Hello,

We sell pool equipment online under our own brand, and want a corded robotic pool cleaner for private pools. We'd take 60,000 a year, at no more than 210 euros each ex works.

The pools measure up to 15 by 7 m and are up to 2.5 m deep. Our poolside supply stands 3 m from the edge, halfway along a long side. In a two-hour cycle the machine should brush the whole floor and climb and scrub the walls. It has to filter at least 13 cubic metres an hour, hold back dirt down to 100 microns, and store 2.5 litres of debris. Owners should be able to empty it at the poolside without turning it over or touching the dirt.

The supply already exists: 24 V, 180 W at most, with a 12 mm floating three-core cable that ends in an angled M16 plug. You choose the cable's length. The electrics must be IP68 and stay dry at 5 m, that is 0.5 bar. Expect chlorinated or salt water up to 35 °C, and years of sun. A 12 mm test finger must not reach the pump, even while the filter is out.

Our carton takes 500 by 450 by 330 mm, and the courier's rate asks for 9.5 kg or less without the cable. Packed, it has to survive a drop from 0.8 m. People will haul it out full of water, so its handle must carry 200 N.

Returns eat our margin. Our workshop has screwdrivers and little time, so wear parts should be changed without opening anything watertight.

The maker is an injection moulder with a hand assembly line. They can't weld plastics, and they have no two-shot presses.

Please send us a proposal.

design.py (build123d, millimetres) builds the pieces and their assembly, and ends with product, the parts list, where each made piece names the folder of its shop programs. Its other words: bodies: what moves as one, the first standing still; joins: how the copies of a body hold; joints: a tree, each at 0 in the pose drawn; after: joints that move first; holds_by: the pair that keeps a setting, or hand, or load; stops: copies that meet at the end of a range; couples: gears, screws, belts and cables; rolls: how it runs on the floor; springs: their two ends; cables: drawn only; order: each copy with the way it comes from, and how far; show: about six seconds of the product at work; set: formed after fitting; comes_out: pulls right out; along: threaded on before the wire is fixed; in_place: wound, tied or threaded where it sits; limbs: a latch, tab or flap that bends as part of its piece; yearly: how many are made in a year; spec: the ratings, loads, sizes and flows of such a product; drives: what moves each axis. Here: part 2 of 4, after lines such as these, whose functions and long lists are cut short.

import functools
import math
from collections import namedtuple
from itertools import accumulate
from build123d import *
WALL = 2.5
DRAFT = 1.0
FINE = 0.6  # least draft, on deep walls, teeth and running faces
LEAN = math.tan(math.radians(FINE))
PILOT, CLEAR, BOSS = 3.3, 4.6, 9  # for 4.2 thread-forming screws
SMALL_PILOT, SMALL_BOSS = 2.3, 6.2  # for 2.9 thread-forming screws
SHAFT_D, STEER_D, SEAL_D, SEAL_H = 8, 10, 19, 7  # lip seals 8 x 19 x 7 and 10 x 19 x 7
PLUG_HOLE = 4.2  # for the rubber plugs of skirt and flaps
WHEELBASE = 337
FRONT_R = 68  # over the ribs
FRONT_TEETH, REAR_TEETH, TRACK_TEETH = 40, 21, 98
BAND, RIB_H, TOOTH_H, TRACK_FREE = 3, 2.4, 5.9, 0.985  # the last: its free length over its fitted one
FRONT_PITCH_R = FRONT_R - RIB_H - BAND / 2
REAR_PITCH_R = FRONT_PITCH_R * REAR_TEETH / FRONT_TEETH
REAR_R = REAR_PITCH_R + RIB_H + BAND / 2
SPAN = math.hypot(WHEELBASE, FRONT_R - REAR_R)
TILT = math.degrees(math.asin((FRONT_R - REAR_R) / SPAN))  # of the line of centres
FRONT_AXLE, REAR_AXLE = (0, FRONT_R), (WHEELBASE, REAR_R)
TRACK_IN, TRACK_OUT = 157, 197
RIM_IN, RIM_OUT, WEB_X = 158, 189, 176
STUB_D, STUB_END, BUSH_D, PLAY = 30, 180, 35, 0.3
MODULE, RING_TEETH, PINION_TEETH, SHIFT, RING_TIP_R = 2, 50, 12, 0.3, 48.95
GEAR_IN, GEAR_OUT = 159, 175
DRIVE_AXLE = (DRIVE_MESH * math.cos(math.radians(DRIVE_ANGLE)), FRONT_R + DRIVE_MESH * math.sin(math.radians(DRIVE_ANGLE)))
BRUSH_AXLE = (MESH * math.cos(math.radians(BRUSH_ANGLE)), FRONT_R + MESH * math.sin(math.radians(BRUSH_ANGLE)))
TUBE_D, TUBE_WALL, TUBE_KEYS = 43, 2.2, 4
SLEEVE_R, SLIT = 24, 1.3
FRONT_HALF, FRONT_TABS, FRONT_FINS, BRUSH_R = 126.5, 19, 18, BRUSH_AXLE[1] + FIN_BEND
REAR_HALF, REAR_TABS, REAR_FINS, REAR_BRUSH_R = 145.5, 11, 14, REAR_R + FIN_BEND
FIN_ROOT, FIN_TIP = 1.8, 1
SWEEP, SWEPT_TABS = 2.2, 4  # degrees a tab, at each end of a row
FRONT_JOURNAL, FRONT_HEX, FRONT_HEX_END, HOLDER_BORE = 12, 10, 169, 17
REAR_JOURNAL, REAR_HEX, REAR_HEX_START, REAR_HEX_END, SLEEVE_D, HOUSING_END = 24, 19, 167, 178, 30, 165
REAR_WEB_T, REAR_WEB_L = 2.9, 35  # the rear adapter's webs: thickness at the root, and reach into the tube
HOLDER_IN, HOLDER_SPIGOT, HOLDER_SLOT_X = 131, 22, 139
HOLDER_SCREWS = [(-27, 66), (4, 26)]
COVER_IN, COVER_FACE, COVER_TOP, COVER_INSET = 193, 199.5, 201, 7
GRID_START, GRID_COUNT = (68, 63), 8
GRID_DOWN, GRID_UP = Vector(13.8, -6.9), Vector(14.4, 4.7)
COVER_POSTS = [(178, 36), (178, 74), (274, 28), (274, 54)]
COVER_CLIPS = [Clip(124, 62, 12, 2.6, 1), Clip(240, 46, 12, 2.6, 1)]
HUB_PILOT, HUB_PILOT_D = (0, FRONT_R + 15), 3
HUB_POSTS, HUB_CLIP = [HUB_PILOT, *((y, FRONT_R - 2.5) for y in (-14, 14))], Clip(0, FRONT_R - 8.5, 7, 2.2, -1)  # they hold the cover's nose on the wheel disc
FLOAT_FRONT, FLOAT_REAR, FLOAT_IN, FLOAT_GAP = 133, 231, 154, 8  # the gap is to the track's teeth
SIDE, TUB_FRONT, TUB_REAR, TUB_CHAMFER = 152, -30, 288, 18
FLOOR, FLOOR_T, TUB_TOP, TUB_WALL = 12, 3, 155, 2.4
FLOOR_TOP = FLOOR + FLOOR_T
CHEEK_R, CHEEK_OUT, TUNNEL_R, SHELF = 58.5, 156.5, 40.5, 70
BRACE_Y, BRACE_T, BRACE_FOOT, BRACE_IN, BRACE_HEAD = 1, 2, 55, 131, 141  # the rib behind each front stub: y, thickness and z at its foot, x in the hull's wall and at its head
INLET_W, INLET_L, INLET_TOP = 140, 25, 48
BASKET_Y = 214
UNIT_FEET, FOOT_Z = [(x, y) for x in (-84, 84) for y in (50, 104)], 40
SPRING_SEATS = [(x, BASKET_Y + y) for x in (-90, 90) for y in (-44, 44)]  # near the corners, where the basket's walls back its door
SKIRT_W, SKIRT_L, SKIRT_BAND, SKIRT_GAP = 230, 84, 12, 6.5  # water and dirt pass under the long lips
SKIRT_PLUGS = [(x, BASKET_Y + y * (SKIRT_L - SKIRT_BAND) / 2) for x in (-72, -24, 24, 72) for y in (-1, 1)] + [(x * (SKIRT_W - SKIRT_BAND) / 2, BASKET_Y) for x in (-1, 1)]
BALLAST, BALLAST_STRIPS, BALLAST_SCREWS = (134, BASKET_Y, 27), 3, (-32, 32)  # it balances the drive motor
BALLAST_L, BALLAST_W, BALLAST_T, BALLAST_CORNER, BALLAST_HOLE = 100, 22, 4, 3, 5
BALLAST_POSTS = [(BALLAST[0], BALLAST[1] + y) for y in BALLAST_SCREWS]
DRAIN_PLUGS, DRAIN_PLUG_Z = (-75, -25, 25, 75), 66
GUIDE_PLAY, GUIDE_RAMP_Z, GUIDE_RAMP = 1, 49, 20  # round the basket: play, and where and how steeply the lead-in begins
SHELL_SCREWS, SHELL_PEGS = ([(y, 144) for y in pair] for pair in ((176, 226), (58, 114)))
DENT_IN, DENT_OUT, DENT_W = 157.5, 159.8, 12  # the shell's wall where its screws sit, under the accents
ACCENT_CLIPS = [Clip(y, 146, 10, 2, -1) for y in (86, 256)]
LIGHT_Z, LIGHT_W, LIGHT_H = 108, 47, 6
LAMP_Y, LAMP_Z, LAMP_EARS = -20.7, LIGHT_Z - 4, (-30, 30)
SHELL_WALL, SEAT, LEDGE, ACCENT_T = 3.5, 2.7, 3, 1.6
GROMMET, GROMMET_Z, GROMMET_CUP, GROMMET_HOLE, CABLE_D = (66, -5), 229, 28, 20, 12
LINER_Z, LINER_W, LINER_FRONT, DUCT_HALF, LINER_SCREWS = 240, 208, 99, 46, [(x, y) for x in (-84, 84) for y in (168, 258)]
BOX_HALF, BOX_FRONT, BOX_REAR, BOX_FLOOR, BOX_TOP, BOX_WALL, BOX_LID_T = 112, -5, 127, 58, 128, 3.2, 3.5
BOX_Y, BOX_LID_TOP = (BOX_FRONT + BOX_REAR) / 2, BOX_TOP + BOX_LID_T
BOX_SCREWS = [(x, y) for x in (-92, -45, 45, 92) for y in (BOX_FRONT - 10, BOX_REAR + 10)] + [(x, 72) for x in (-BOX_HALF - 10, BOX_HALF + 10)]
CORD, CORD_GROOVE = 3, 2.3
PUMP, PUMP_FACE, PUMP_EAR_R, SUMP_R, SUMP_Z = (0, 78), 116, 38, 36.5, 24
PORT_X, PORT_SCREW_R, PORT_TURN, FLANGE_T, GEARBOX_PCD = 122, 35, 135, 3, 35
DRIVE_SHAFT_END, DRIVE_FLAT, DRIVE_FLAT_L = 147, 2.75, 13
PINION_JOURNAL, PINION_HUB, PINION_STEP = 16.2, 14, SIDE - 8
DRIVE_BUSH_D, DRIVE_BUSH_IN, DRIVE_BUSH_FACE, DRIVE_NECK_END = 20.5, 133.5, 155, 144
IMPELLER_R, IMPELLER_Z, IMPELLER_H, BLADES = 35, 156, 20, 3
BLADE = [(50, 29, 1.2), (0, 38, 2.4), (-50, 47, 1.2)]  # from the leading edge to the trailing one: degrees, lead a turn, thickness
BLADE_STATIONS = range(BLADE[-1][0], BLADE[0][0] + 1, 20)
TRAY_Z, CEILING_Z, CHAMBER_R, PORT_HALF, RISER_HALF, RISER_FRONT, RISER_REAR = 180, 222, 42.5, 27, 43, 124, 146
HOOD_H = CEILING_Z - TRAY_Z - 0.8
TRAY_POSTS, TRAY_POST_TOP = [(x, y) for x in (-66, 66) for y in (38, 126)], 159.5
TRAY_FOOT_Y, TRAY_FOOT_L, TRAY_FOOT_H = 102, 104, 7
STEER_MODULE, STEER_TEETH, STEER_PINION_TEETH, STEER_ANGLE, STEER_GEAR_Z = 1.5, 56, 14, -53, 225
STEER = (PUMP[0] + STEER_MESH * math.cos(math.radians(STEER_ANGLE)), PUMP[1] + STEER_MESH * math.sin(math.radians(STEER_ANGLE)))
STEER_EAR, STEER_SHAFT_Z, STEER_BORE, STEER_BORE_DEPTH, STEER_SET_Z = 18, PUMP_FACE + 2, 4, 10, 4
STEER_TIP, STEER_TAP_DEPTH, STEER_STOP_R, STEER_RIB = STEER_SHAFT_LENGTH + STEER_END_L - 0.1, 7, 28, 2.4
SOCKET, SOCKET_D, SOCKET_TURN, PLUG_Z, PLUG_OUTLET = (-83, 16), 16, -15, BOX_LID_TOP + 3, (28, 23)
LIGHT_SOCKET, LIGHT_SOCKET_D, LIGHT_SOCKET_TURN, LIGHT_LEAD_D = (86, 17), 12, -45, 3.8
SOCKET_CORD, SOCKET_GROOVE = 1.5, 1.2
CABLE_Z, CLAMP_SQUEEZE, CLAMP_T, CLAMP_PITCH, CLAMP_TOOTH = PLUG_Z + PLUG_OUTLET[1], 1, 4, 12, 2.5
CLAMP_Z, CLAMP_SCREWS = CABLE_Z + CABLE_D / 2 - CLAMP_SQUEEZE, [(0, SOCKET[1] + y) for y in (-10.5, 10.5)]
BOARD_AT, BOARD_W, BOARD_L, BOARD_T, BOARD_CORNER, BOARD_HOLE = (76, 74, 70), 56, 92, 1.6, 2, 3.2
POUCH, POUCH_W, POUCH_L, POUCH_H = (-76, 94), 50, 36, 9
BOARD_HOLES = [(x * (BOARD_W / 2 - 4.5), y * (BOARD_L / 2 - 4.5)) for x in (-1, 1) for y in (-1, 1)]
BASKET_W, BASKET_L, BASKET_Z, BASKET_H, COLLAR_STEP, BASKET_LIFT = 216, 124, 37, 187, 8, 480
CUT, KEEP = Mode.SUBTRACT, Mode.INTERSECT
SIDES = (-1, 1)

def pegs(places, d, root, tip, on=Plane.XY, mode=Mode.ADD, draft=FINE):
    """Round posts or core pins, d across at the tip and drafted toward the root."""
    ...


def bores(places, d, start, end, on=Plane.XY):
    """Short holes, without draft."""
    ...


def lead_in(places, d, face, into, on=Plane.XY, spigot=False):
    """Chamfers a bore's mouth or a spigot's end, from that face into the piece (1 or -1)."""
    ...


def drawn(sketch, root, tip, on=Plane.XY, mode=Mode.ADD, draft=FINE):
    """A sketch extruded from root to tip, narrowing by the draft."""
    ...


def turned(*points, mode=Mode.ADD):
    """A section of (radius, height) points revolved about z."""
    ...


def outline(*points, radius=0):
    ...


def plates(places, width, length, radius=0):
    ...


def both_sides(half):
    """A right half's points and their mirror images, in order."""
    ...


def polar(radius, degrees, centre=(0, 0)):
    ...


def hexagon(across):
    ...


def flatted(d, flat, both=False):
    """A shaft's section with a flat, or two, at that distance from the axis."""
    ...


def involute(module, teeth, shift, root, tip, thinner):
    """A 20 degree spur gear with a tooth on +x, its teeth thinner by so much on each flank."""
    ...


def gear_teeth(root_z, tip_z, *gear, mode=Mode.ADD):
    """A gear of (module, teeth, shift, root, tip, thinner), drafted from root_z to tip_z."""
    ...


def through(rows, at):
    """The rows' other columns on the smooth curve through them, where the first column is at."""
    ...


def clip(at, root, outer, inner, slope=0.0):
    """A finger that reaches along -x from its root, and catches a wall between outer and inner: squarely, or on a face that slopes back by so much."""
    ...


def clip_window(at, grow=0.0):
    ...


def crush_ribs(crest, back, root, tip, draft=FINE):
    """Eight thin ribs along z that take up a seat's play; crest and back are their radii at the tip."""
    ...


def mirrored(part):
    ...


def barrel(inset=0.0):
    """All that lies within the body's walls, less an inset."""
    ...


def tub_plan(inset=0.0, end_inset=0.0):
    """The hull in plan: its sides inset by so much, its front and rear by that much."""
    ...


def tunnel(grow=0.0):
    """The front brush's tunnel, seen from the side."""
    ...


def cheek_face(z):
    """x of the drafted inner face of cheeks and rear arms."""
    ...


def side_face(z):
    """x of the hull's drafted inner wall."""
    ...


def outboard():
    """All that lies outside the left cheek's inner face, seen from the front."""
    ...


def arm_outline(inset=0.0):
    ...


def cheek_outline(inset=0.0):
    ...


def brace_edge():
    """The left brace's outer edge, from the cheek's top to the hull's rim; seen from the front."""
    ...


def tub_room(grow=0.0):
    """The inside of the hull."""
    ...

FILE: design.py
@functools.cache
def make_chassis():
    with BuildPart() as tubes:  # they hold the accents' bosses right up to the shell
        pegs(SHELL_PEGS, BOSS + 4.2, SIDE, 170, Plane.YZ)
        pegs(SHELL_PEGS, BOSS + 0.3, 171, SIDE, Plane.YZ, CUT)
        add(barrel(SHELL_WALL + 0.01), mode=KEEP)
    with BuildPart() as brace:  # ties the cheek to the tunnel's roof, so that the track's pull doesn't tilt the stub
        drawn(plates([(BRACE_HEAD, BRACE_Y)], 30, BRACE_T), BRACE_FOOT, TUB_TOP, draft=-FINE)
        roof = BRUSH_AXLE[1] + math.sqrt((TUNNEL_R + FLOOR_T / 2) ** 2 - (BRACE_Y - BRUSH_AXLE[0]) ** 2)
        extrude(Plane.XZ * outline((BRACE_IN, roof), (cheek_face(BRACE_FOOT) + 1, BRACE_FOOT), *brace_edge(), (BRACE_IN, TUB_TOP - 2)), amount=10, both=True, mode=KEEP)
    with BuildPart() as left:  # what stands out from the left wall
        drawn(cheek_outline(), SIDE - 4.5, CHEEK_OUT, Plane.YZ)
        drawn(arm_outline(), SIDE - 4.5, CHEEK_OUT, Plane.YZ)
        drawn(cheek_outline(3), CHEEK_OUT + 1, SIDE, Plane.YZ, CUT)
        drawn(arm_outline(3), CHEEK_OUT + 1, SIDE, Plane.YZ, CUT)
        extrude(Plane.XZ * outboard(), amount=400, both=True, mode=KEEP)
        pegs([FRONT_AXLE], STUB_D, SIDE, STUB_END, Plane.YZ)
        lead_in([FRONT_AXLE], STUB_D, STUB_END, -1, Plane.YZ, spigot=True)
        pegs([FRONT_AXLE], STUB_D - 5.5, STUB_END + 1, SIDE, Plane.YZ, CUT)
        pegs([FRONT_AXLE], BOSS - 0.6, SIDE, STUB_END, Plane.YZ)
        pegs([FRONT_AXLE], PILOT - 0.4, STUB_END, SIDE + 1, Plane.YZ, CUT)
        for angle in range(0, 360, 90):  # grooves that key bush and disc
            drawn(Pos(*polar(STUB_D / 2 - 1, angle, FRONT_AXLE)) * Rot(Z=angle) * plates([(0, 0)], 7, 4.6), STUB_END + 1, STUB_END - 6, Plane.YZ, CUT)
        pegs([REAR_AXLE], SLEEVE_D + 6, SIDE, HOUSING_END, Plane.YZ)
        pegs([REAR_AXLE], SLEEVE_D + 0.2, HOUSING_END + 1, SIDE - 6, Plane.YZ, CUT)
        lead_in([REAR_AXLE], SLEEVE_D + 0.6, HOUSING_END, -1, Plane.YZ)
        drawn(plates([(WHEELBASE + 20, REAR_R)], 40, REAR_JOURNAL + 1.4), HOUSING_END + 1, SIDE - 6, Plane.YZ, CUT)  # the roller goes in here
        drawn(plates([(BRUSH_AXLE[0], BRUSH_AXLE[1] - 20)], HOLDER_SPIGOT + 0.4, HOLDER_SPIGOT + 40.4, HOLDER_SPIGOT / 2 + 0.15), CHEEK_OUT + 1, SIDE - 6, Plane.YZ, CUT)  # seats the holder's spigot
        bores(HOLDER_SCREWS, CLEAR, SIDE - 6, SIDE + 1, Plane.YZ)
        pegs(COVER_POSTS, 4.3, SIDE, SIDE + 5, Plane.YZ)
        add([tubes.part, brace.part])
        pegs(SHELL_SCREWS, BOSS, SIDE, DENT_IN - 0.04, Plane.YZ)
        drawn(plates([(y, 105) for y in range(198, 268, 8)], 3.2, 60), SIDE, SIDE + 1.5, Plane.YZ, draft=0)
    with BuildPart() as rim:  # closes the gap to the shell
        with BuildSketch(Plane.XY.offset(TUB_TOP)):
            add(Pos(Z=-TUB_TOP) * barrel(SHELL_WALL + 0.1).intersect(Face(Plane.XY.offset(TUB_TOP))).face())
        extrude(amount=-3)
        for side in SIDES:
            drawn(plates([(y, TUB_TOP) for y, _ in SHELL_SCREWS], DENT_W + 5.8, 10), side * 170, side * (DENT_IN - 0.3), Plane.YZ, CUT)
        extrude(Plane.XZ * outline(*both_sides([(0, 160), (170, 160), (170, TUB_TOP - 2.2), (133, TUB_TOP - 2.9), (0, TUB_TOP - 2.9)])), amount=400, both=True, mode=KEEP)
    with BuildPart() as guides:  # ribs that lead the basket in and back its lower rails
        for side in SIDES:
            drawn(plates([(side * (BASKET_W / 2 + 20.6), BASKET_Y + y) for y in (-55, 55)], 41, 3), FLOOR_TOP, 80)
            drawn(plates([(side * x, BASKET_Y + BASKET_L / 2 + 5.1) for x in (44, 100)], 3, 10), FLOOR_TOP, 80)
            drawn(plates([(side * x, BASKET_Y - BASKET_L / 2 - 7.1) for x in (44, 100)], 3, 14), FLOOR_TOP, 72)
        way_in = plates([(0, BASKET_Y)], BASKET_W + 2 * GUIDE_PLAY, BASKET_L + 2 * GUIDE_PLAY)
        drawn(way_in, GUIDE_RAMP_Z, FLOOR, mode=CUT)
        loft([Pos(Z=GUIDE_RAMP_Z + rise) * plates([(0, BASKET_Y)], *(size + 2 * (GUIDE_PLAY + rise * math.tan(math.radians(GUIDE_RAMP))) for size in (BASKET_W, BASKET_L))) for rise in (0, 35)], mode=CUT)
    with BuildPart() as chassis:
        drawn(tub_plan(), FLOOR, TUB_TOP, draft=0)
        draft(chassis.faces().filter_by(Plane.XY, reverse=True).filter_by(Plane.YZ, reverse=True), Plane.XY.offset(TUB_TOP), -FINE)
        with BuildSketch(Plane.XY.offset(BRUSH_AXLE[1] + TUNNEL_R - 6)):  # ribs over the brush
            with Locations(*((x, TUB_FRONT + 2 + 6.5 * (x / 95) ** 2 + max(0, abs(x) - 95) ** 2 / 170) for x in range(-120, 121, 8))):
                Rectangle(1.8, 6)
        extrude(amount=24)
        extrude(Plane.YZ * tunnel(), amount=160, both=True, mode=CUT)
        add(rim.part)
        for side in SIDES:  # shelves that brace the rear arms
            with BuildSketch(Plane.XZ.offset(-TUB_REAR + 1.5)):
                Polygon((side * 130, SHELF + 0.4), (side * (SIDE - 1), SHELF), (side * (SIDE - 1), SHELF - 3), (side * 130, SHELF - 3), align=None)
            extrude(amount=20)
        add([left.part, mirrored(left.part)])
        add(tub_room(), mode=CUT)
        pegs([DRIVE_AXLE], DRIVE_BUSH_D + 6, -SIDE, -DRIVE_BUSH_FACE, Plane.YZ)  # seat of the drive pinion's bush
        pegs([DRIVE_AXLE], DRIVE_BUSH_D + 0.4, -CHEEK_OUT, -SIDE + 6, Plane.YZ, CUT)
        lead_in([DRIVE_AXLE], DRIVE_BUSH_D + 0.6, -DRIVE_BUSH_FACE, 1, Plane.YZ)
        # inside
        drawn(plates([(0, BASKET_Y)], INLET_W + 5.4, INLET_L + 5.4, 5), FLOOR_TOP, INLET_TOP)
        drawn(plates([(0, BASKET_Y)], INLET_W + 0.5, INLET_L + 0.5, 2.5), FLOOR - 1, INLET_TOP + 1, mode=CUT)
        pegs(UNIT_FEET, 16, FLOOR_TOP, FOOT_Z)
        pegs(UNIT_FEET, 11, FLOOR - 1, FOOT_Z - 3, mode=CUT)
        pegs(UNIT_FEET, 14.6, FOOT_Z, FOOT_Z + 3.5)
        for foot in UNIT_FEET:  # cups for the motor unit's feet; the two by the drive pinion locate it
            cup = BOSS + (0.15 if foot[0] < 0 else 0.8)
            pegs([foot], cup, FOOT_Z + 4, FOOT_Z, mode=CUT)
            lead_in([foot], cup + 0.6, FOOT_Z + 3.5, -1)
        bores(UNIT_FEET, CLEAR, FOOT_Z - 4, FOOT_Z + 1)
        pegs(SPRING_SEATS, 13, FLOOR_TOP, FLOOR_TOP + BASKET_SPRING[2] - 1.5)  # the basket can sink no further than onto these
        pegs(SPRING_SEATS, 14.2, FLOOR_TOP, FLOOR_TOP + 1.5, draft=0)  # the spring's end coil is sprung over this
        pegs(SPRING_SEATS, 8.4, FLOOR_TOP + BASKET_SPRING[2], FLOOR_TOP, mode=CUT, draft=DRAFT)
        pegs(BALLAST_POSTS, BOSS, FLOOR_TOP, BALLAST[2])
        pegs(BALLAST_POSTS, PILOT - 0.1, BALLAST[2] + 1, FLOOR + 2, mode=CUT)
        pegs([(x, LAMP_Y) for x in LAMP_EARS], SMALL_BOSS, BRUSH_AXLE[1] + TUNNEL_R + 1, LAMP_Z)
        pegs([(x, LAMP_Y) for x in LAMP_EARS], SMALL_PILOT - 0.2, LAMP_Z + 1, LAMP_Z - 20, mode=CUT)
        bores(SKIRT_PLUGS, PLUG_HOLE, FLOOR - 1, FLOOR_TOP + 1)
        add(guides.part)
        for side in SIDES:
            pegs(SHELL_SCREWS, PILOT - 0.1, side * (DENT_IN + 1), side * (SIDE - 5), Plane.YZ, CUT)
            bores(SHELL_PEGS, BOSS + 0.3, side * (SIDE - 5), side * (SIDE + 1), Plane.YZ)
            for at in COVER_CLIPS + ACCENT_CLIPS:
                drawn(clip_window(at), side * (SIDE + 1), side * (SIDE - 5), Plane.YZ, CUT)
        drawn(plates([(22 * (k - 3.5), 40) for k in range(8)], 17, 32, 2), -TUB_REAR - 1, -TUB_REAR + 7, Plane.XZ, CUT)  # drain grille
        bores([(x, DRAIN_PLUG_Z) for x in DRAIN_PLUGS], PLUG_HOLE, -TUB_REAR - 1, -TUB_REAR + 7, Plane.XZ)
        drawn(plates([(0, LIGHT_Z)], LIGHT_W - 1, LIGHT_H + 1, 2), -TUB_FRONT + 2, -TUB_FRONT - 5, Plane.XZ, CUT)
    return chassis.part


def rubber_plugs(places, face, grip):
    """Stems with barbed heads, pulled through a wall of that grip."""
    for place in places:
        section = outline((0, face), (2, face), (2, face + grip), (2.7, face + grip), (2.7, face + grip + 0.8), (1.2, face + grip + 3), (0, face + grip + 3))
        revolve(Pos(*place) * (Plane.XZ * section), Axis((*place, 0), (0, 0, 1)))


def make_skirt():
    """Its base lies under z = 0, round the inlet."""
    with BuildPart() as skirt:
        with BuildSketch():
            Rectangle(SKIRT_W, SKIRT_L)
            Rectangle(SKIRT_W - 2 * SKIRT_BAND, SKIRT_L - 2 * SKIRT_BAND, mode=CUT)
        extrude(amount=-2)
        with BuildSketch(Plane.XY.offset(-2)):
            with GridLocations(SKIRT_W / 10, SKIRT_L - 1.6, 10, 2):
                Rectangle(SKIRT_W / 10 - 1.4, 1.6)
        extrude(amount=SKIRT_GAP + 2 - FLOOR)
        with BuildSketch(Plane.XY.offset(-2)):
            with GridLocations(SKIRT_W - 1.6, (SKIRT_L - 6) / 3, 2, 3):
                Rectangle(1.6, (SKIRT_L - 6) / 3 - 1.4)
        extrude(amount=3.5 - FLOOR)
        rubber_plugs([(x, y - BASKET_Y) for x, y in SKIRT_PLUGS], 0, FLOOR_T)
    return skirt.part


def make_drain_flap():
    """Its plugs stand on the x axis."""
    with BuildPart() as flap:
        drawn(plates([(0, -20)], 186, 54, 4), 0, -1.6, draft=0)
        rubber_plugs([(x, 0) for x in DRAIN_PLUGS], 0, FLOOR_T + 0.05)
    return flap.part


def make_ballast():
    with BuildPart() as strip:
        drawn(plates([(0, 0)], BALLAST_W, BALLAST_L, BALLAST_CORNER), 0, BALLAST_T, draft=0)
        bores([(0, y) for y in BALLAST_SCREWS], BALLAST_HOLE, 0, BALLAST_T)
    return strip.part


# ======== Tracks and wheels. Each lies about z, which counts from the robot's middle plane.
def track_spot(k, share):
    """The place on the pitch line, k teeth on from the middle of the rear wrap; its x points outward. share: of the fitted length."""
    rear_wrap, front_wrap = REAR_PITCH_R * math.radians(90 - TILT), FRONT_PITCH_R * math.radians(90 + TILT)
    half = rear_wrap + WHEELBASE + front_wrap
    run = (k / TRACK_TEETH * 2 * half + half) % (2 * half) - half
    way, run = math.copysign(1, run), abs(run)
    if run < rear_wrap:
        angle = math.degrees(run / REAR_PITCH_R)
        x, y = polar(REAR_PITCH_R, angle, (SPAN, 0))
    elif run < rear_wrap + WHEELBASE:
        angle = 90 - TILT
        x, y = polar(run - rear_wrap, angle + 90, polar(REAR_PITCH_R, angle, (SPAN, 0)))
    else:
        angle = 180 - math.degrees((half - run) / FRONT_PITCH_R)
        x, y = polar(FRONT_PITCH_R, angle)
    return Location((share * x, share * way * y), way * angle)


def loop(front_r, rear_r, span=SPAN):
    """The outline round two wheels, the large one at the origin and the small one on +x."""
    angle = math.degrees(math.acos((front_r - rear_r) / span))
    with BuildSketch() as shape:
        with BuildLine():
            front = ThreePointArc(polar(front_r, angle), (-front_r, 0), polar(front_r, -angle))
            rear = ThreePointArc(polar(rear_r, angle, (span, 0)), (span + rear_r, 0), polar(rear_r, -angle, (span, 0)))
            Line(front @ 0, rear @ 0)
            Line(front @ 1, rear @ 1)
        make_face()
    return shape.sketch


@functools.cache
def make_track(share=1.0):
    """As fitted, with the wheels' pitch, or at a share of that length. Stretched on from TRACK_FREE, each run pulls with about 36 N."""
    middle, half = (TRACK_IN + TRACK_OUT) / 2, (TRACK_OUT - TRACK_IN) / 2
    with BuildPart() as rib:
        for x, width, ends in ((-0.8, 12, 0.6), (RIB_H - 0.6, 7.6, 3), (RIB_H, 4.4, 7)):
            with BuildSketch(Plane.YZ.offset(BAND / 2 + x)):
                Rectangle(width, 2 * half - ends)
        loft(ruled=True)
    with BuildPart() as notches:  # in both edges, between the teeth
        for side in SIDES:
            extrude(Plane.YZ.offset(-BAND) * outline((-2, side * (half + 0.4)), (0, side * (half - 1.2)), (2, side * (half + 0.4))), amount=BAND + 0.5, dir=(1, 0, 0))
    with BuildPart() as tooth:
        root, tip = -BAND / 2 + 0.3, -BAND / 2 - TOOTH_H
        loft([Plane.YZ.offset(x) * plates([(0, (RIM_IN + RIM_OUT) / 2 - middle)], width, RIM_OUT - RIM_IN - ends) for x, width, ends in ((root, 4.4, 1), (tip, 1.6, 2))])
    with BuildPart() as track:
        with BuildSketch(Plane.XY.offset(middle)):
            for face, mode in ((BAND / 2, Mode.ADD), (-BAND / 2, CUT)):
                add(loop(share * FRONT_PITCH_R + face, share * REAR_PITCH_R + face, share * SPAN), mode=mode)
        extrude(amount=half, both=True)
        add([Pos(Z=middle) * track_spot(k, share) * tooth.part for k in range(TRACK_TEETH)] + [Pos(Z=middle) * track_spot(k, share) * rib.part for k in range(0, TRACK_TEETH, 2)])
        add([Pos(Z=middle) * track_spot(k + 0.5, share) * notch for k in range(TRACK_TEETH) for notch in notches.solids()], mode=CUT)
    return track.part


def lugged_rim(pitch_r, teeth):
    """A rim with lugs between the track's teeth, a gap on +x, and a flange outside."""
    tip, root = pitch_r - BAND / 2, pitch_r - BAND / 2 - TOOTH_H - 0.4
    sections = []
    for z, less in ((RIM_OUT, 0), (RIM_IN, (RIM_OUT - RIM_IN) * LEAN)):
        lug = [(root - less, less - 2), (tip - less - 0.05, less - 1.2), (tip - less - 0.05, 1.2 - less), (root - less, 2 - less)]
        sections.append(Pos(Z=z) * outline(*(Vector(*p).rotate(Axis.Z, 360 * (k + 0.5) / teeth) for k in range(teeth) for p in lug)))
    loft(sections, ruled=True)
    pegs([(0, 0)], 2 * tip, RIM_OUT, RIM_OUT + WALL, draft=0)


@functools.cache
def make_front_wheel():
    web_top, ring_r = WEB_X + 3, MODULE * (RING_TEETH / 2 + 1.25 + SHIFT)
    with BuildSketch() as windows:
        with PolarLocations(40, 4, 45):
            Ellipse(14, 15)
        Circle(47, mode=KEEP)
    with BuildPart() as wheel:
        lugged_rim(FRONT_PITCH_R, FRONT_TEETH)
        gear_teeth(RIM_IN - 0.5, WEB_X, MODULE, RING_TEETH, SHIFT, RING_TIP_R, ring_r + 0.1, -0.22, mode=CUT)
        pegs([(0, 0)], 2 * ring_r + 0.3, RIM_OUT + 3, web_top, mode=CUT)
        drawn(windows.sketch, WEB_X, web_top, mode=CUT, draft=0)
        with BuildSketch(Plane.XY.offset(web_top)):  # ribs along the spokes
            with PolarLocations(39, 4):
                Rectangle(30, 2)
        extrude(amount=3)
        pegs([(0, 0)], BUSH_D + 6.6, WEB_X, SIDE + 2.8)
        pegs([(0, 0)], BUSH_D + PLAY, SIDE, web_top + 1, mode=CUT)
        lead_in([(0, 0)], BUSH_D + 0.8, SIDE + 2.8, 1)
    return wheel.part


def make_wheel_bush():
    with BuildPart() as bush:
        pegs([(0, 0)], BUSH_D, SIDE, STUB_END - 0.2)
        pegs([(0, 0)], BUSH_D + 7, SIDE, SIDE + WALL, draft=0)
        pegs([(0, 0)], STUB_D + 0.4, SIDE - 1, STUB_END, mode=CUT)
        crush_ribs(STUB_D / 2 + 0.02, STUB_D / 2 + 1, SIDE, STUB_END - 0.2)
        lead_in([(0, 0)], STUB_D + 0.9, SIDE, 1)
        lead_in([(0, 0)], BUSH_D, STUB_END - 0.2, -1, spigot=True)
        drawn(plates([(0, y * (STUB_D / 2 - 0.6)) for y in SIDES], 4.3, 3.4), STUB_END - 3.2, STUB_END - 0.2, draft=0)  # lugs
    return bush.part


def make_wheel_disc():
    with BuildPart() as disc:
        pegs([(0, 0)], BUSH_D + 9, STUB_END, STUB_END + WALL, draft=0)
        drawn(plates([(x * (STUB_D / 2 - 2.2), 0) for x in SIDES], 3.4, 4.3), STUB_END, STUB_END - 3, draft=0)  # keys
        bores([(0, 0)], CLEAR, STUB_END, STUB_END + WALL)
        bores([(0, side * (HUB_PILOT[1] - FRONT_R)) for side in SIDES], HUB_PILOT_D + 0.3, STUB_END, STUB_END + WALL)  # for the track cover's pilot
        for turn in (0, 180):  # and for its clip
            drawn(Rot(Z=turn) * Pos(0, -FRONT_R) * clip_window(HUB_CLIP), STUB_END, STUB_END + WALL, mode=CUT, draft=0)
    return disc.part


def make_rear_wheel():
    inner = 2 * (REAR_PITCH_R - BAND / 2 - TOOTH_H - 3.4)
    with BuildPart() as wheel:
        lugged_rim(REAR_PITCH_R, REAR_TEETH)
        pegs([(0, 0)], inner, RIM_IN - 1, REAR_HEX_END, mode=CUT)
        pegs([(0, 0)], inner, RIM_OUT + 3, REAR_HEX_END + 3, mode=CUT)
        drawn(hexagon(REAR_HEX + 6), REAR_HEX_END, REAR_HEX_START)
        drawn(hexagon(REAR_HEX + 0.45), REAR_HEX_START - 1, REAR_HEX_END, mode=CUT)
        bores([(0, 0)], CLEAR, REAR_HEX_END, REAR_HEX_END + 3)
    return wheel.part


def tube_outline(grow=0.0):
    """The brush tube's section: its four keyways are ribs inside."""
    with BuildSketch() as section:
        Circle(TUBE_D / 2 + grow)
        with PolarLocations(TUBE_D / 2 + grow + 3, TUBE_KEYS):
            Rectangle(10, 4 - 2 * grow, mode=CUT)
        fillet(section.vertices(), 0.5)
    return section.sketch


def brush_tube(half):
    with BuildPart() as tube:
        with BuildSketch():
            add(tube_outline())
            add(tube_outline(-TUBE_WALL), mode=CUT)
        extrude(amount=half, both=True)
    return tube.part


def make_front_tube():
    return brush_tube(FRONT_HALF)


def make_rear_tube():
    return brush_tube(REAR_HALF)


def sweep_of(k, tabs):
    """How far the tab k of a row is swept back, in degrees."""
    return SWEEP * max(0, SWEPT_TABS - min(k, tabs - 1 - k))


def brush(half, tabs, fins, radius):
    """A sleeve with rows of slit fins, swept back at both ends."""
    pitch = 2 * half / tabs
    with BuildPart() as roller:
        with BuildSketch():
            Circle(SLEEVE_R)
            add(tube_outline(0.05), mode=CUT)
        extrude(amount=half, both=True)
        for k in range(tabs):
            with BuildSketch(Plane.XY.offset(k * pitch - half + SLIT / 2)):
                with PolarLocations(0, fins, sweep_of(k, tabs)):
                    Polygon((SLEEVE_R - 0.5, -FIN_ROOT / 2), (radius, -FIN_TIP / 2), (radius, FIN_TIP / 2), (SLEEVE_R - 0.5, FIN_ROOT / 2), align=None)
        extrude(amount=pitch - SLIT)
    return roller.part


@functools.cache
def make_front_brush():
    return brush(FRONT_HALF, FRONT_TABS, FRONT_FINS, BRUSH_R)


@functools.cache
def make_rear_brush():
    return brush(REAR_HALF, REAR_TABS, REAR_FINS, REAR_BRUSH_R)


def tube_plug(half):
    """A flange, four fingers between the tube's ribs, and four windows through which the tube floods and drains."""
    bore = TUBE_D - 2 * TUBE_WALL
    pegs([(0, 0)], bore - 0.6, half, half - 20)
    lead_in([(0, 0)], bore - 0.6, half - 20, 1, spigot=True)
    pegs([(0, 0)], bore - 5.6, half - 21, half, mode=CUT)
    for angle in range(0, 180, 360 // TUBE_KEYS):
        drawn(Rot(Z=angle) * plates([(0, 0)], 50, 4 + 2 * TUBE_WALL + 0.9), half - 21, half, mode=CUT)
    pegs([(0, 0)], 2 * SLEEVE_R, half, half + WALL, draft=0)
    for angle in range(0, 360, 360 // TUBE_KEYS):
        drawn(Rot(Z=angle) * plates([(15.6, 0)], 4.8, 7, 1), half, half + WALL, mode=CUT, draft=0)


def make_front_adapter():
    with BuildPart() as adapter:
        tube_plug(FRONT_HALF)
        pegs([(0, 0)], FRONT_JOURNAL, FRONT_HALF + WALL, GEAR_IN)
        drawn(hexagon(FRONT_HEX + 0.2), GEAR_IN, FRONT_HEX_END)
        lead_in([(0, 0)], 1.13 * FRONT_HEX, FRONT_HEX_END, -1, spigot=True)
        pegs([(0, 0)], FRONT_JOURNAL - 5.4, FRONT_HALF - 1, GEAR_IN - 4.5, mode=CUT)
        pegs([(0, 0)], PILOT - 0.15, FRONT_HEX_END + 1, GEAR_IN - 2, mode=CUT)
    return adapter.part


def make_rear_adapter():
    """Two crossed webs stiffen its fingers and sit snugly in the tube, which so holds the wheel square against the track's pull."""
    grip, floor, tip = TUBE_D / 2 - TUBE_WALL + 0.02, REAR_HEX_START - 2.8, REAR_HALF - REAR_WEB_L
    with BuildSketch() as cross:
        for side in SIDES:
            Rectangle(TUBE_D, REAR_WEB_T, rotation=side * 45)
        fillet(cross.vertices().sort_by_distance((0, 0, 0))[:4], 1)
    with BuildPart() as webs:
        drawn(cross.sketch, floor, tip)
        flank = [(grip - 1.3, tip), (grip - (REAR_WEB_L - 2) * LEAN, tip + 2), (grip + LEAN, REAR_HALF + 1)]
        turned((0, tip), *flank, (REAR_JOURNAL / 2 - 1, REAR_HALF + 1), (REAR_JOURNAL / 2 - 1, floor), (0, floor), mode=KEEP)
    with BuildPart() as adapter:
        tube_plug(REAR_HALF)
        pegs([(0, 0)], REAR_JOURNAL, REAR_HALF + WALL, REAR_HEX_START)
        drawn(hexagon(REAR_HEX + 0.2), REAR_HEX_START, REAR_HEX_END)
        lead_in([(0, 0)], 1.13 * REAR_HEX, REAR_HEX_END, -1, spigot=True)
        lead_in([(0, 0)], REAR_JOURNAL, REAR_HEX_START, -1, spigot=True)
        pegs([(0, 0)], REAR_JOURNAL - 5.4, REAR_HALF - 1, floor, mode=CUT)
        add(webs.part)
        fillet([edge for edge in adapter.edges(Select.NEW) if edge.length > 15 and math.hypot(edge.center().X, edge.center().Y) < grip - 1], 1.2)  # where they meet fingers and journal
        pegs([polar(6.3, a) for a in range(0, 360, 60)], 4.4, REAR_HEX_END + 1, REAR_HEX_START - 0.5, mode=CUT)
        pegs([(0, 0)], PILOT - 0.15, REAR_HEX_END + 1, floor, mode=CUT)
    return adapter.part


def make_rear_sleeve():
    start = REAR_HALF + WALL + PLAY
    with BuildPart() as sleeve:
        pegs([(0, 0)], SLEEVE_D + 0.1, HOUSING_END, start)
        lead_in([(0, 0)], SLEEVE_D + 0.1, start, 1, spigot=True)
        for y in SIDES:  # keys against the sides of the arm's slot
            drawn(plates([(12.5, y * (REAR_JOURNAL / 2 - 0.7))], 7, 2.6), HOUSING_END, SIDE)
        pegs([(0, 0)], SLEEVE_D + 12, HOUSING_END, REAR_HEX_START - PLAY, draft=0)
        pegs([(0, 0)], REAR_JOURNAL + PLAY, start - 1, REAR_HEX_START, mode=CUT)
        lead_in([(0, 0)], REAR_JOURNAL + 0.65, start, 1)
    return sleeve.part


def make_brush_bush():
    start = FRONT_HALF + WALL + PLAY
    with BuildPart() as bush:
        pegs([(0, 0)], HOLDER_BORE, HOLDER_IN, HOLDER_IN + 14, draft=DRAFT)
        crush_ribs(HOLDER_BORE / 2 + 0.16, HOLDER_BORE / 2 - 1, HOLDER_IN, HOLDER_IN + 14, DRAFT)
        pegs([(0, 0)], HOLDER_BORE + 7, start, HOLDER_IN, draft=0)
        drawn(plates([(HOLDER_BORE / 2, 0)], 2.4, 2.4), HOLDER_IN, HOLDER_IN + 2.2, draft=0)  # key
        pegs([(0, 0)], FRONT_JOURNAL + 0.3 + PLAY, start - 1, HOLDER_IN + 15, mode=CUT)
        lead_in([(0, 0)], FRONT_JOURNAL + 0.9, start, 1)
        lead_in([(0, 0)], HOLDER_BORE, HOLDER_IN + 14, -1, spigot=True)
    return bush.part


def holder_outline(inset=0.0):
    with BuildSketch() as shape:
        with Locations(BRUSH_AXLE):
            Circle(21 - inset)
        add(outline((-34 + inset, 35), (-34 + inset, 70), (-24 + inset, 87 - inset), (-11 - inset, 87 - inset), (-11 - inset, 35), radius=6 - inset))
        with Locations(HOLDER_SCREWS[1]):
            Circle(9 - inset)
    return shape.sketch


def holder_slot():
    """The opening in the holder's front, next to the cheek."""
    with BuildPart() as slot:
        drawn(plates([(BRUSH_AXLE[0] - 20.5, BRUSH_AXLE[1] + 5)], 20, 38), SIDE + 1, HOLDER_SLOT_X, Plane.YZ)
    return slot.part


@functools.cache
def make_left_holder():
    with BuildPart() as holder:
        drawn(holder_outline(), SIDE, HOLDER_IN, Plane.YZ)
        drawn(holder_outline(WALL), SIDE + 1, HOLDER_IN + WALL, Plane.YZ, CUT)
        add(holder_slot(), mode=CUT)
        pegs(HOLDER_SCREWS, BOSS, HOLDER_IN + WALL, SIDE, Plane.YZ)
        pegs(HOLDER_SCREWS, PILOT - 0.2, SIDE + 1, HOLDER_IN + 2, Plane.YZ, CUT)
        extrude(Plane.XZ * outboard(), amount=100, both=True, mode=CUT)
        pegs([BRUSH_AXLE], HOLDER_SPIGOT, HOLDER_IN + WALL, SIDE, Plane.YZ, draft=DRAFT)  # it reaches into the cheek, and so sets the gears' centres
        pegs([BRUSH_AXLE], HOLDER_BORE + 0.1, HOLDER_IN - 1, SIDE + 1, Plane.YZ, CUT, DRAFT)
        lead_in([BRUSH_AXLE], HOLDER_BORE + 0.9, HOLDER_IN, 1, Plane.YZ)
        drawn(Pos(*BRUSH_AXLE) * plates([(HOLDER_BORE / 2, 0)], 2.7, 2.6), HOLDER_IN, HOLDER_IN + 2.4, Plane.YZ, CUT, 0)  # keyway
    return holder.part


def make_right_holder():
    return mirrored(make_left_holder())


def pinion_teeth():
    pitch_r = MODULE * PINION_TEETH / 2
    gear_teeth(GEAR_IN, GEAR_OUT, MODULE, PINION_TEETH, SHIFT, pitch_r - MODULE * (1.25 - SHIFT), pitch_r + MODULE * (1 + SHIFT) - 0.1, 0)


def make_brush_gear():
    with BuildPart() as gear:
        pinion_teeth()
        drawn(hexagon(FRONT_HEX + 0.3), GEAR_IN - 1, FRONT_HEX_END, mode=CUT)
        pegs([(0, 0)], 13, GEAR_OUT + 1, FRONT_HEX_END + WALL, mode=CUT)
        bores([(0, 0)], CLEAR, FRONT_HEX_END, GEAR_OUT)
    return gear.part


def make_drive_pinion():
    """It runs in the drive bush and floats on the shaft's flats, so that it doesn't bind if the two are out of line."""
    with BuildPart() as pinion:
        pinion_teeth()
        pegs([(0, 0)], PINION_JOURNAL, GEAR_IN, PINION_STEP)
        lead_in([(0, 0)], PINION_JOURNAL, PINION_STEP, 1, spigot=True)
        pegs([(0, 0)], PINION_HUB, PINION_STEP, DRIVE_SHAFT_END - DRIVE_FLAT_L + 0.2)
        lead_in([(0, 0)], SHAFT_D + 0.3, DRIVE_SHAFT_END - DRIVE_FLAT_L + 0.2, 1)
        drawn(flatted(SHAFT_D + 0.9, DRIVE_FLAT + 0.35, True), DRIVE_SHAFT_END - DRIVE_FLAT_L - 1, DRIVE_SHAFT_END, mode=CUT)
        pegs([(0, 0)], 11, GEAR_OUT + 1, DRIVE_SHAFT_END - 0.15, mode=CUT)
    return pinion.part


def make_drive_bush():
    """Pressed through the chassis wall into the drive flange's neck, it carries the pinion on journal and hub."""
    with BuildPart() as bush:
        pegs([(0, 0)], DRIVE_BUSH_D, DRIVE_BUSH_FACE, DRIVE_BUSH_IN)
        lead_in([(0, 0)], DRIVE_BUSH_D, DRIVE_BUSH_IN, 1, spigot=True)
        pegs([(0, 0)], DRIVE_BUSH_D + 4.5, DRIVE_BUSH_FACE, CHEEK_OUT, draft=0)
        pegs([(0, 0)], PINION_HUB + PLAY, CHEEK_OUT, DRIVE_BUSH_IN, mode=CUT)
        pegs([(0, 0)], PINION_JOURNAL + PLAY, CHEEK_OUT, PINION_STEP - 1, mode=CUT)
        lead_in([(0, 0)], PINION_HUB + 0.5, PINION_STEP - 1, -1)
        lead_in([(0, 0)], PINION_JOURNAL + 0.6, CHEEK_OUT, -1)
    return bush.part


def cover_outline(inset=0.0):
    return Pos(*FRONT_AXLE) * Rot(Z=-TILT) * loop(FRONT_R - COVER_INSET - inset, REAR_R - COVER_INSET - inset)


def cover_openings():
    """The long slots and the grid of holes; and the ramps that run on from the grid's rows."""
    start = Vector(*GRID_START)
    patch = lambda at, long, wide, end=None: Polygon(at, at + GRID_UP * long, at + GRID_UP * long - GRID_DOWN * (end or wide), at - GRID_DOWN * wide, align=None)
    with BuildSketch() as ramps:
        for row in range(GRID_COUNT):
            patch(start - GRID_UP * row + GRID_DOWN * 7, 0.64, 6.75)
        add(cover_outline(11), mode=KEEP)
    with BuildSketch() as openings:
        for column in range(GRID_COUNT):
            wide = 0.24 + 0.04 * column
            patch(start + GRID_UP - GRID_DOWN * column, 7, wide, wide + 0.25)
            for row in range(GRID_COUNT):
                patch(start - GRID_UP * row - GRID_DOWN * column, 0.64, wide + 0.06)
        add(cover_outline(7.5), mode=KEEP)
    with BuildSketch() as ends:
        add(ramps.sketch)
        add(plates([(80, 0)], 300, 45), mode=KEEP)
    return [face for face in (*openings.faces(), *ends.faces()) if face.area > 9], ramps.sketch


@functools.cache
def make_left_cover():
    back = COVER_FACE - WALL
    openings, ramps = cover_openings()
    with BuildSketch() as panel:
        corner = Vector(*GRID_START) + GRID_UP + GRID_DOWN * 0.5
        Polygon(corner, corner + GRID_DOWN * 9, (400, 0), (400, 110), corner + GRID_UP * 8, align=None)
        add(cover_outline(11), mode=KEEP)
    with BuildPart() as cover:
        loft([Plane.YZ.offset(x) * cover_outline(inset) for x, inset in ((COVER_IN, 0), (TRACK_OUT, 0.1), (COVER_FACE, 4.5))], ruled=True)
        loft([Plane.YZ.offset(x) * cover_outline(inset) for x, inset in ((COVER_IN - 1, 2.2), (TRACK_OUT - 1.4, 2.4), (back, 5))], ruled=True, mode=CUT)
        drawn(panel.sketch, COVER_FACE, COVER_TOP, Plane.YZ, draft=35)
        extrude([Plane.YZ.offset(back) * face for face in openings], amount=4, dir=(1, 0, 0), mode=CUT)
        drawn(ramps, COVER_FACE - 1, COVER_FACE + 1, Plane.YZ, CUT, 0)
        # behind it; a screwdriver frees the two front clips through the openings, the rear one is reached in the basket's bay
        pegs(COVER_POSTS, 9, back, SIDE, Plane.YZ)
        pegs(COVER_POSTS, 3.8, SIDE - 1, back, Plane.YZ, CUT)
        pegs(HUB_POSTS, 4.6, back, STUB_END + WALL, Plane.YZ)
        pegs([HUB_PILOT], HUB_PILOT_D, STUB_END + WALL, STUB_END + 0.2, Plane.YZ)
        lead_in([HUB_PILOT], HUB_PILOT_D, STUB_END + 0.2, 1, Plane.YZ, spigot=True)
        clip(HUB_CLIP, back, STUB_END + WALL, STUB_END)
        for at in COVER_CLIPS:
            clip(at, back, SIDE, side_face(at.z))
    return cover.part


def make_right_cover():
    return mirrored(make_left_cover())


def make_float():
    """A foam block on the cover's two front posts, tapered like the track; z = 0 is its middle."""
    half, reach = (COVER_FACE - WALL - 0.3 - FLOAT_IN) / 2, FRONT_PITCH_R - BAND / 2 - TOOTH_H - FLOAT_GAP
    slope, low = math.radians(2 * TILT), FRONT_R - reach
    high = [(y, FRONT_R + (reach - y * math.sin(slope)) / math.cos(slope)) for y in (FLOAT_REAR, FLOAT_FRONT)]
    with BuildPart() as block:
        for side in SIDES:
            drawn(outline((FLOAT_FRONT, low), (FLOAT_REAR, low), *high, radius=8), 0, side * half, draft=1.5)
        for side in SIDES:
            pegs(COVER_POSTS[:2], 9.6, side * (half + 1), 0, mode=CUT, draft=DRAFT)
    return block.part

# ======== Motor unit and pump
def box_plan(grow=0.0):
    return plates([(0, BOX_Y)], 2 * (BOX_HALF + grow), BOX_REAR - BOX_FRONT + 2 * grow, 7 + grow)


def box_flange(face):
    """The flange of box or lid, with an eye for each screw."""
    drawn(box_plan(8), BOX_TOP, face)
    pegs(BOX_SCREWS, BOSS + 1, BOX_TOP, face)


def port_screws():
    return [polar(PORT_SCREW_R, a, DRIVE_AXLE) for a in (PORT_TURN, PORT_TURN - 180)]


def gearbox_holes():
    return [polar(GEARBOX_PCD / 2, a) for a in range(45, 360, 90)]


@functools.cache
def box_room(grow=0.0):
    floor = BOX_FLOOR + BOX_WALL - grow
    with BuildPart() as room:
        drawn(box_plan(grow - BOX_WALL), BOX_TOP + 1, floor)
        extrude(Plane.YZ * outline((BOX_FRONT - 10, floor + 34), (BOX_FRONT + 27.5 - grow, floor), (BOX_FRONT - 10, floor)), amount=130, both=True, mode=CUT)
        pegs([PUMP], 2 * (SUMP_R - BOX_WALL + grow), floor + 1, SUMP_Z + BOX_WALL - grow)
    return room.part


@functools.cache
def make_motor_box():
    under = BOX_TOP - 4.4
    board_posts = [(BOARD_AT[0] + x, BOARD_AT[1] + y) for x, y in BOARD_HOLES]
    with BuildPart() as box:
        drawn(box_plan(), BOX_TOP, BOX_FLOOR)
        extrude(Plane.YZ * outline((BOX_FRONT - 10, BOX_FLOOR + 33), (BOX_FRONT + 26.5, BOX_FLOOR), (BOX_FRONT - 10, BOX_FLOOR)), amount=130, both=True, mode=CUT)
        pegs([PUMP], 2 * SUMP_R, BOX_FLOOR, SUMP_Z)
        box_flange(under)
        pegs(BOX_SCREWS, BOSS - 0.6, under, BOX_TOP - 14)
        pegs(UNIT_FEET, BOSS, BOX_FLOOR, FOOT_Z)
        drawn(plates([(x, 75) for x in (-84, -50, 50, 84)], 2.4, 98), BOX_FLOOR, BOX_FLOOR - 10)  # ribs against the water's pressure
        pegs([DRIVE_AXLE], 58.6, -BOX_HALF + 2, -PORT_X, Plane.YZ)
        pegs(port_screws(), BOSS, -BOX_HALF + 2, -PORT_X, Plane.YZ)
        add(box_room(), mode=CUT)
        lead_in([PUMP], 2 * (SUMP_R - BOX_WALL) + 1, BOX_FLOOR + BOX_WALL, -1)
        pegs([DRIVE_AXLE], 50.3, -PORT_X - 1, -BOX_HALF + 6, Plane.YZ, CUT)
        bores([DRIVE_AXLE], 53.9, -PORT_X, -PORT_X + 3, Plane.YZ)  # gland of the O-ring 50 x 2.5
        lead_in([DRIVE_AXLE], 53.9, -PORT_X, 1, Plane.YZ)
        pegs(port_screws(), PILOT - 0.1, -PORT_X - 1, -PORT_X + 10.6, Plane.YZ, CUT)
        with BuildSketch(Plane.XY.offset(BOX_TOP)):  # groove of the lid's O-ring
            add(box_plan(4.5))
            add(box_plan(0.5), mode=CUT)
        extrude(amount=-CORD_GROOVE, mode=CUT)
        pegs(BOX_SCREWS, PILOT - 0.1, BOX_TOP + 1, BOX_TOP - 15, mode=CUT)
        pegs(UNIT_FEET, PILOT - 0.2, FOOT_Z - 1, BOX_FLOOR, mode=CUT)
        drawn(plates([POUCH], POUCH_W + 4, POUCH_L + 4, 6), BOX_FLOOR + BOX_WALL, BOX_FLOOR + BOX_WALL + POUCH_H)
        drawn(plates([POUCH], POUCH_W, POUCH_L, 4), BOX_FLOOR + BOX_WALL + POUCH_H, BOX_FLOOR + BOX_WALL, mode=CUT)
        pegs(board_posts, SMALL_BOSS, BOX_FLOOR + BOX_WALL, BOARD_AT[2])
        pegs(board_posts, SMALL_PILOT - 0.1, BOARD_AT[2] + 1, BOX_FLOOR + BOX_WALL, mode=CUT)
    return box.part


def pump_ears():
    return [polar(PUMP_EAR_R, a, PUMP) for a in range(0, 360, 90)]


def steer_ears():
    return [(STEER[0] + side * STEER_EAR, STEER[1]) for side in SIDES]


def cradle():
    with BuildSketch() as notch:
        Circle(CABLE_D / 2)
        Polygon(*both_sides([(CABLE_D / 2, 0), (CABLE_D / 2 + 0.1, CABLE_D / 2)]), align=None)
    return notch.sketch


def make_cable_clamp():
    """A bar whose two teeth kink the cable between the cradle's three plates, so that a pull doesn't reach the plug."""
    holes = [(x, y - SOCKET[1]) for x, y in CLAMP_SCREWS]
    with BuildPart() as bar:
        drawn(plates([(0, 0)], 2 * CLAMP_PITCH + 4, 30, 4), 0, CLAMP_T, draft=DRAFT)
        drawn(plates([(side * CLAMP_PITCH / 2, 0) for side in SIDES], 3, CABLE_D - 1), 0, -CLAMP_TOOTH, draft=15)
        pegs(holes, CLEAR, CLAMP_T, 0, mode=CUT)
    return bar.part


@functools.cache
def make_box_lid():
    with BuildPart() as lid:
        box_flange(BOX_LID_TOP)
        drawn(box_plan(-BOX_WALL - 0.4), BOX_TOP, BOX_TOP - 3, draft=0)  # lip that locates it
        drawn(box_plan(-BOX_WALL - 2.6), BOX_TOP, BOX_TOP - 3, mode=CUT, draft=0)
        drawn(box_plan(3.2), BOX_LID_TOP, BOX_LID_TOP + 8)  # rim that keeps the O-ring squeezed between the screws
        drawn(box_plan(0.6), BOX_LID_TOP + 8, BOX_LID_TOP, mode=CUT)
        drawn(plates([(x, BOX_Y) for x in (-101, -66, -52, 0, 52, 66, 101)], 2.4, BOX_REAR - BOX_FRONT + 4), BOX_LID_TOP, BOX_LID_TOP + 12)  # ribs against the water's pressure
        drawn(plates([PUMP], 6, SEAL_D + 4), BOX_LID_TOP + 13, BOX_LID_TOP + SEAL_H + 0.5, mode=CUT)
        pegs(CLAMP_SCREWS, BOSS - 0.5, BOX_LID_TOP, CLAMP_Z)  # cradle of the cable's clamp
        drawn(plates([(k * CLAMP_PITCH, SOCKET[1]) for k in (-1, 0, 1)], 3.4, 20), BOX_LID_TOP, CLAMP_Z - 1)
        drawn(plates(CLAMP_SCREWS, 2 * CLAMP_PITCH + 8, 2.8), BOX_LID_TOP, CLAMP_Z - 2)
        extrude(Plane.YZ * Pos(SOCKET[1], CABLE_Z) * cradle(), amount=CLAMP_PITCH + 3, both=True, mode=CUT)
        pegs(CLAMP_SCREWS, PILOT - 0.4, CLAMP_Z + 1, BOX_LID_TOP, mode=CUT)
        pegs(pump_ears(), BOSS, BOX_TOP, PUMP_FACE)
        pegs(pump_ears(), PILOT - 0.1, PUMP_FACE - 1, BOX_TOP + 0.5, mode=CUT)
        pegs(steer_ears(), SMALL_BOSS, BOX_TOP, PUMP_FACE)
        pegs(steer_ears(), SMALL_PILOT - 0.1, PUMP_FACE - 1, BOX_TOP, mode=CUT)
        pegs([PUMP], 25, BOX_TOP, PUMP_FACE)  # centres the pump motor
        pegs([PUMP], 19.9, PUMP_FACE - 1, BOX_TOP, mode=CUT)
        pegs([PUMP, STEER], SEAL_D + 6, BOX_LID_TOP, BOX_LID_TOP + SEAL_H + 0.5)
        bores([PUMP, STEER], SEAL_D, BOX_LID_TOP, BOX_LID_TOP + SEAL_H + 1)
        lead_in([PUMP, STEER], SEAL_D, BOX_LID_TOP + SEAL_H + 0.5, -1)
        lead_in([PUMP], 20.2, PUMP_FACE, 1)
        bores([PUMP], SHAFT_D + 2, BOX_TOP, BOX_LID_TOP)
        bores([STEER], STEER_D + 0.3, BOX_TOP, BOX_LID_TOP)
        with BuildSketch(Plane.XY.offset(BOX_LID_TOP)):  # vanes that straighten the inflow and keep fingers out
            with Locations(PUMP), PolarLocations(IMPELLER_R + 0.5, 20, 9):
                Rectangle(8, 2.6)
        extrude(amount=IMPELLER_Z - 3 - BOX_LID_TOP, taper=FINE)
        pegs(TRAY_POSTS, BOSS, BOX_LID_TOP, TRAY_POST_TOP)
        pegs(TRAY_POSTS, PILOT - 0.4, TRAY_POST_TOP, BOX_LID_TOP, mode=CUT)
        bores(BOX_SCREWS, CLEAR, BOX_TOP, BOX_LID_TOP)
        for place, d, turn in ((SOCKET, SOCKET_D, SOCKET_TURN), (LIGHT_SOCKET, LIGHT_SOCKET_D, LIGHT_SOCKET_TURN)):  # each with the groove of its O-ring
            drawn(Pos(*place) * Rot(Z=turn) * flatted(d + 0.3, d / 2 - 0.85), BOX_TOP, BOX_LID_TOP, mode=CUT)
            bores([place], d + 2 * SOCKET_CORD + 0.6, BOX_LID_TOP - SOCKET_GROOVE, BOX_LID_TOP)
    return lid.part


def make_drive_flange():
    """About the drive's axis; z counts from the robot's middle plane."""
    face, ears = PORT_X + FLANGE_T, [polar(PORT_SCREW_R, a) for a in (0, 180)]
    with BuildPart() as flange:
        with BuildSketch(Plane.XY.offset(PORT_X)):
            Circle(29.3)
            SlotCenterToCenter(2 * PORT_SCREW_R, 11)
        extrude(amount=FLANGE_T)
        pegs([(0, 0)], 49.85, PORT_X, PORT_X - 10)
        pegs([(0, 0)], 44, PORT_X - 11, PORT_X, mode=CUT)
        pegs([(0, 0)], SEAL_D + 6, face, DRIVE_NECK_END)  # neck for the seal and the pinion's bush
        pegs([(0, 0)], DRIVE_BUSH_D - 0.1, DRIVE_NECK_END, face + SEAL_H + 0.5, mode=CUT)
        lead_in([(0, 0)], DRIVE_BUSH_D + 0.1, DRIVE_NECK_END, -1)
        pegs([(0, 0)], SEAL_D - 0.1, face + SEAL_H + 1, face, mode=CUT)
        lead_in([(0, 0)], SEAL_D, face + SEAL_H + 0.5, -1)
        lead_in([(0, 0)], 49.85, PORT_X - 10, 1, spigot=True)
        bores([(0, 0)], 16.2, PORT_X, face)
        bores(ears + gearbox_holes(), CLEAR, PORT_X, face)
    return flange.part


def blade_section(degrees, inner, outer, low, high):
    """A radial section, its heights counted from the blade's cambered middle."""
    middle = IMPELLER_H / 2 - through(BLADE, degrees / 2)[0] * degrees / 360
    return Face(Wire.make_polygon([(*polar(r, degrees), middle + z) for r, z in ((inner, low), (outer, low), (outer, high), (inner, high))]))


def blade_sweep(inner, outer, low, high):
    with BuildPart() as swept:
        loft([blade_section(a, inner, outer, low, high) for a in BLADE_STATIONS])
    return swept.part


def make_impeller():
    """Its hub stands on z = 0; turning anticlockwise, seen from above, it lifts the water."""
    with BuildPart() as blade:
        loft([blade_section(a, 5, IMPELLER_R, *(side * through(BLADE, a)[1] / 2 for side in SIDES)) for a in BLADE_STATIONS])
    with BuildPart() as relief:  # under each blade the hub is drafted downward
        add(blade_sweep(3, 12, -30, 0))
        pegs([(0, 0)], 12.4, IMPELLER_H, -1, mode=CUT)
    with BuildPart() as impeller:
        pegs([(0, 0)], 13, 0, IMPELLER_H)
        with PolarLocations(0, BLADES):
            add(relief.part, mode=CUT)
            add(blade.part)
        lead_in([(0, 0)], 6.3, 0, 1)
        drawn(flatted(6.34, 2.37), -1, IMPELLER_H - 6, mode=CUT)
        pegs([(0, 0)], 7.4, IMPELLER_H + 1, IMPELLER_H - 3.5, mode=CUT)
        bores([(0, 0)], 3.4, IMPELLER_H - 7, IMPELLER_H)
    return impeller.part


def ducts(grow=0.0):
    """The manifold's passages in plan: chamber, two side ducts and the riser."""
    front, rear, g = PUMP[1] - PORT_HALF - grow, PUMP[1] + PORT_HALF + grow, grow
    half = [(0, front), (175, front), (175, 168 + 1.2 * g), (122, 134 + 1.15 * g), (42, rear), (PORT_HALF + g, rear), (PORT_HALF + g, 116 - 0.6 * g), (RISER_HALF + g, RISER_FRONT - 0.5 - g), (RISER_HALF + g, RISER_REAR + g), (0, RISER_REAR + g)]
    with BuildSketch() as plan:
        Polygon(*both_sides(half[1:-1]), align=None)
        with Locations(PUMP):
            Circle(CHAMBER_R + grow)
    return plan.sketch


def under_tray(depth=0.0):
    """All that lies deeper than depth under the tray's top, which falls toward the louvres; seen from the front."""
    return outline(*both_sides([(180, 100), (180, TRAY_Z - 23.5 - depth), (80, TRAY_Z - depth)]))


@functools.cache
def make_shroud():
    with BuildPart() as shroud:
        with BuildSketch(Plane.XY.offset(150)):
            add(ducts(WALL + 0.8))
            with Locations(*TRAY_POSTS):
                Circle(6)
            with Locations(*((x, (y + PUMP[1]) / 2) for x, y in TRAY_POSTS)):
                Rectangle(12, 44)
            with Locations(STEER):
                Circle(STEER_D / 2 + 3.5)
        extrude(amount=40)
        extrude(Plane.XZ * under_tray(), amount=200, both=True, mode=KEEP)
        extrude(Plane.XZ * under_tray(WALL), amount=200, both=True, mode=CUT)
        add(barrel(SHELL_WALL + 0.6), mode=KEEP)
        drawn(plates([(side * (SIDE - 1), TRAY_FOOT_Y) for side in SIDES], 2.2, TRAY_FOOT_L), TUB_TOP + TRAY_FOOT_H, TUB_TOP)  # feet on the hull's rim, which hold the wings up to the manifold against the suction
        bore = IMPELLER_R + 1
        pegs([PUMP], 2 * (bore + 2.8), TRAY_Z - WALL, IMPELLER_Z - 2)
        pegs([PUMP], 2 * (bore + 2.4), TRAY_Z, TRAY_Z + 3, draft=0)
        pegs([PUMP], 2 * bore, IMPELLER_Z - 3, TRAY_Z + 4, mode=CUT)
        pegs(TRAY_POSTS, 10, TRAY_Z - WALL, TRAY_POST_TOP)
        pegs(TRAY_POSTS, CLEAR, TRAY_Z + 1, TRAY_POST_TOP - 1, mode=CUT)
        pegs([STEER], STEER_D + 5.5, TRAY_Z - WALL, TRAY_Z - 8)  # upper bearing of the deflector's shaft
        pegs([STEER], STEER_D + 0.25, TRAY_Z - 9, TRAY_Z + 1, mode=CUT)
        lead_in([STEER], STEER_D + 0.4, TRAY_Z - 8, 1)
    return shroud.part


def riser(grow=0.0):
    return plates([(0, (RISER_FRONT + RISER_REAR) / 2)], 2 * (RISER_HALF + grow) - 0.2, RISER_REAR - RISER_FRONT + 2 * grow - 0.2)


def manifold_room():
    with BuildPart() as room:
        drawn(ducts(0.7), 155, CEILING_Z)
        drawn(riser(), CEILING_Z - 1, LINER_Z)
        drawn(plates([(11 * (k - 3), (RISER_FRONT + RISER_REAR) / 2) for k in range(7)], 2, 30), LINER_Z, LINER_Z - 5, mode=CUT, draft=DRAFT)  # finger guard
        extrude(Plane.XZ * under_tray(), amount=200, both=True)
    return room.part


def make_manifold():
    with BuildPart() as manifold:
        drawn(ducts(WALL + 0.7), 155, CEILING_Z + WALL)
        with BuildSketch(Plane.XY.offset(TRAY_Z)):
            for x, y in TRAY_POSTS:
                with Locations((x, y + math.copysign(5, PUMP[1] - y))):
                    SlotCenterToCenter(10, 12, rotation=90)
        extrude(amount=WALL)
        drawn(riser(WALL), CEILING_Z + WALL, LINER_Z - 0.3)
        drawn(plates([(PUMP[0] + side * STEER_STOP_R, PUMP[1] - STEER_RIB / 2 - 4.5) for side in SIDES], 2.6, 9), CEILING_Z + WALL, STEER_GEAR_Z + 4.8)  # the deflector's end stops
        drawn(plates([(side * 147.7, 112) for side in SIDES], 2.8, 34), CEILING_Z + WALL, CEILING_Z + 6)  # lips that close off the top louvres
        add(manifold_room(), mode=CUT)
        add(barrel(SHELL_WALL + 0.6), mode=KEEP)
        bores([PUMP], 10.4, CEILING_Z - 1, CEILING_Z + 3)
        bores(TRAY_POSTS, CLEAR, TRAY_Z - 1, TRAY_Z + 3)
    return manifold.part


def hood_ramp(inset=0.0):
    """What the hood's sloping back cuts off."""
    return Plane.YZ * outline((-50, HOOD_H - 32 - inset), (-14, HOOD_H + 4 - inset), (-50, HOOD_H + 4))


def deflector_room():
    with BuildPart() as room:
        pegs([(0, 0)], 2 * (CHAMBER_R - 3.5), -1, HOOD_H - 2.3)
        extrude(hood_ramp(3.3), amount=50, both=True, mode=CUT)
        drawn(plates([(0, 40)], 2 * PORT_HALF, 30), -1, HOOD_H - 2.3)
    return room.part


def make_deflector():
    """A hood over the pump's outlet, open toward +y; its rim stands on z = 0."""
    shoulder = STEER_GEAR_Z - TRAY_Z - 0.4
    with BuildPart() as hood:
        pegs([(0, 0)], 2 * (CHAMBER_R - 1.2), 0, HOOD_H)
        extrude(hood_ramp(), amount=50, both=True, mode=CUT)
        add(deflector_room(), mode=CUT)
        pegs([(0, 0)], 16, HOOD_H, HOOD_H + 0.2, draft=0)  # takes the pump's thrust
        pegs([(0, 0)], 10.1, HOOD_H, shoulder)
        drawn(flatted(10.1, 3.8, True), shoulder, shoulder + 5.5)
        lead_in([(0, 0)], 10, shoulder + 5.5, -1, spigot=True)
        pegs([(0, 0)], PILOT - 0.15, shoulder + 6, HOOD_H - 3, mode=CUT)
    return hood.part


def steering_teeth(teeth, shift):
    pitch_r = STEER_MODULE * teeth / 2
    extrude(Pos(Z=1) * involute(STEER_MODULE, teeth, shift, pitch_r - STEER_MODULE * (1.25 - shift), pitch_r + STEER_MODULE * (1 + shift), 0.1), amount=7, dir=(0, 0, 1))
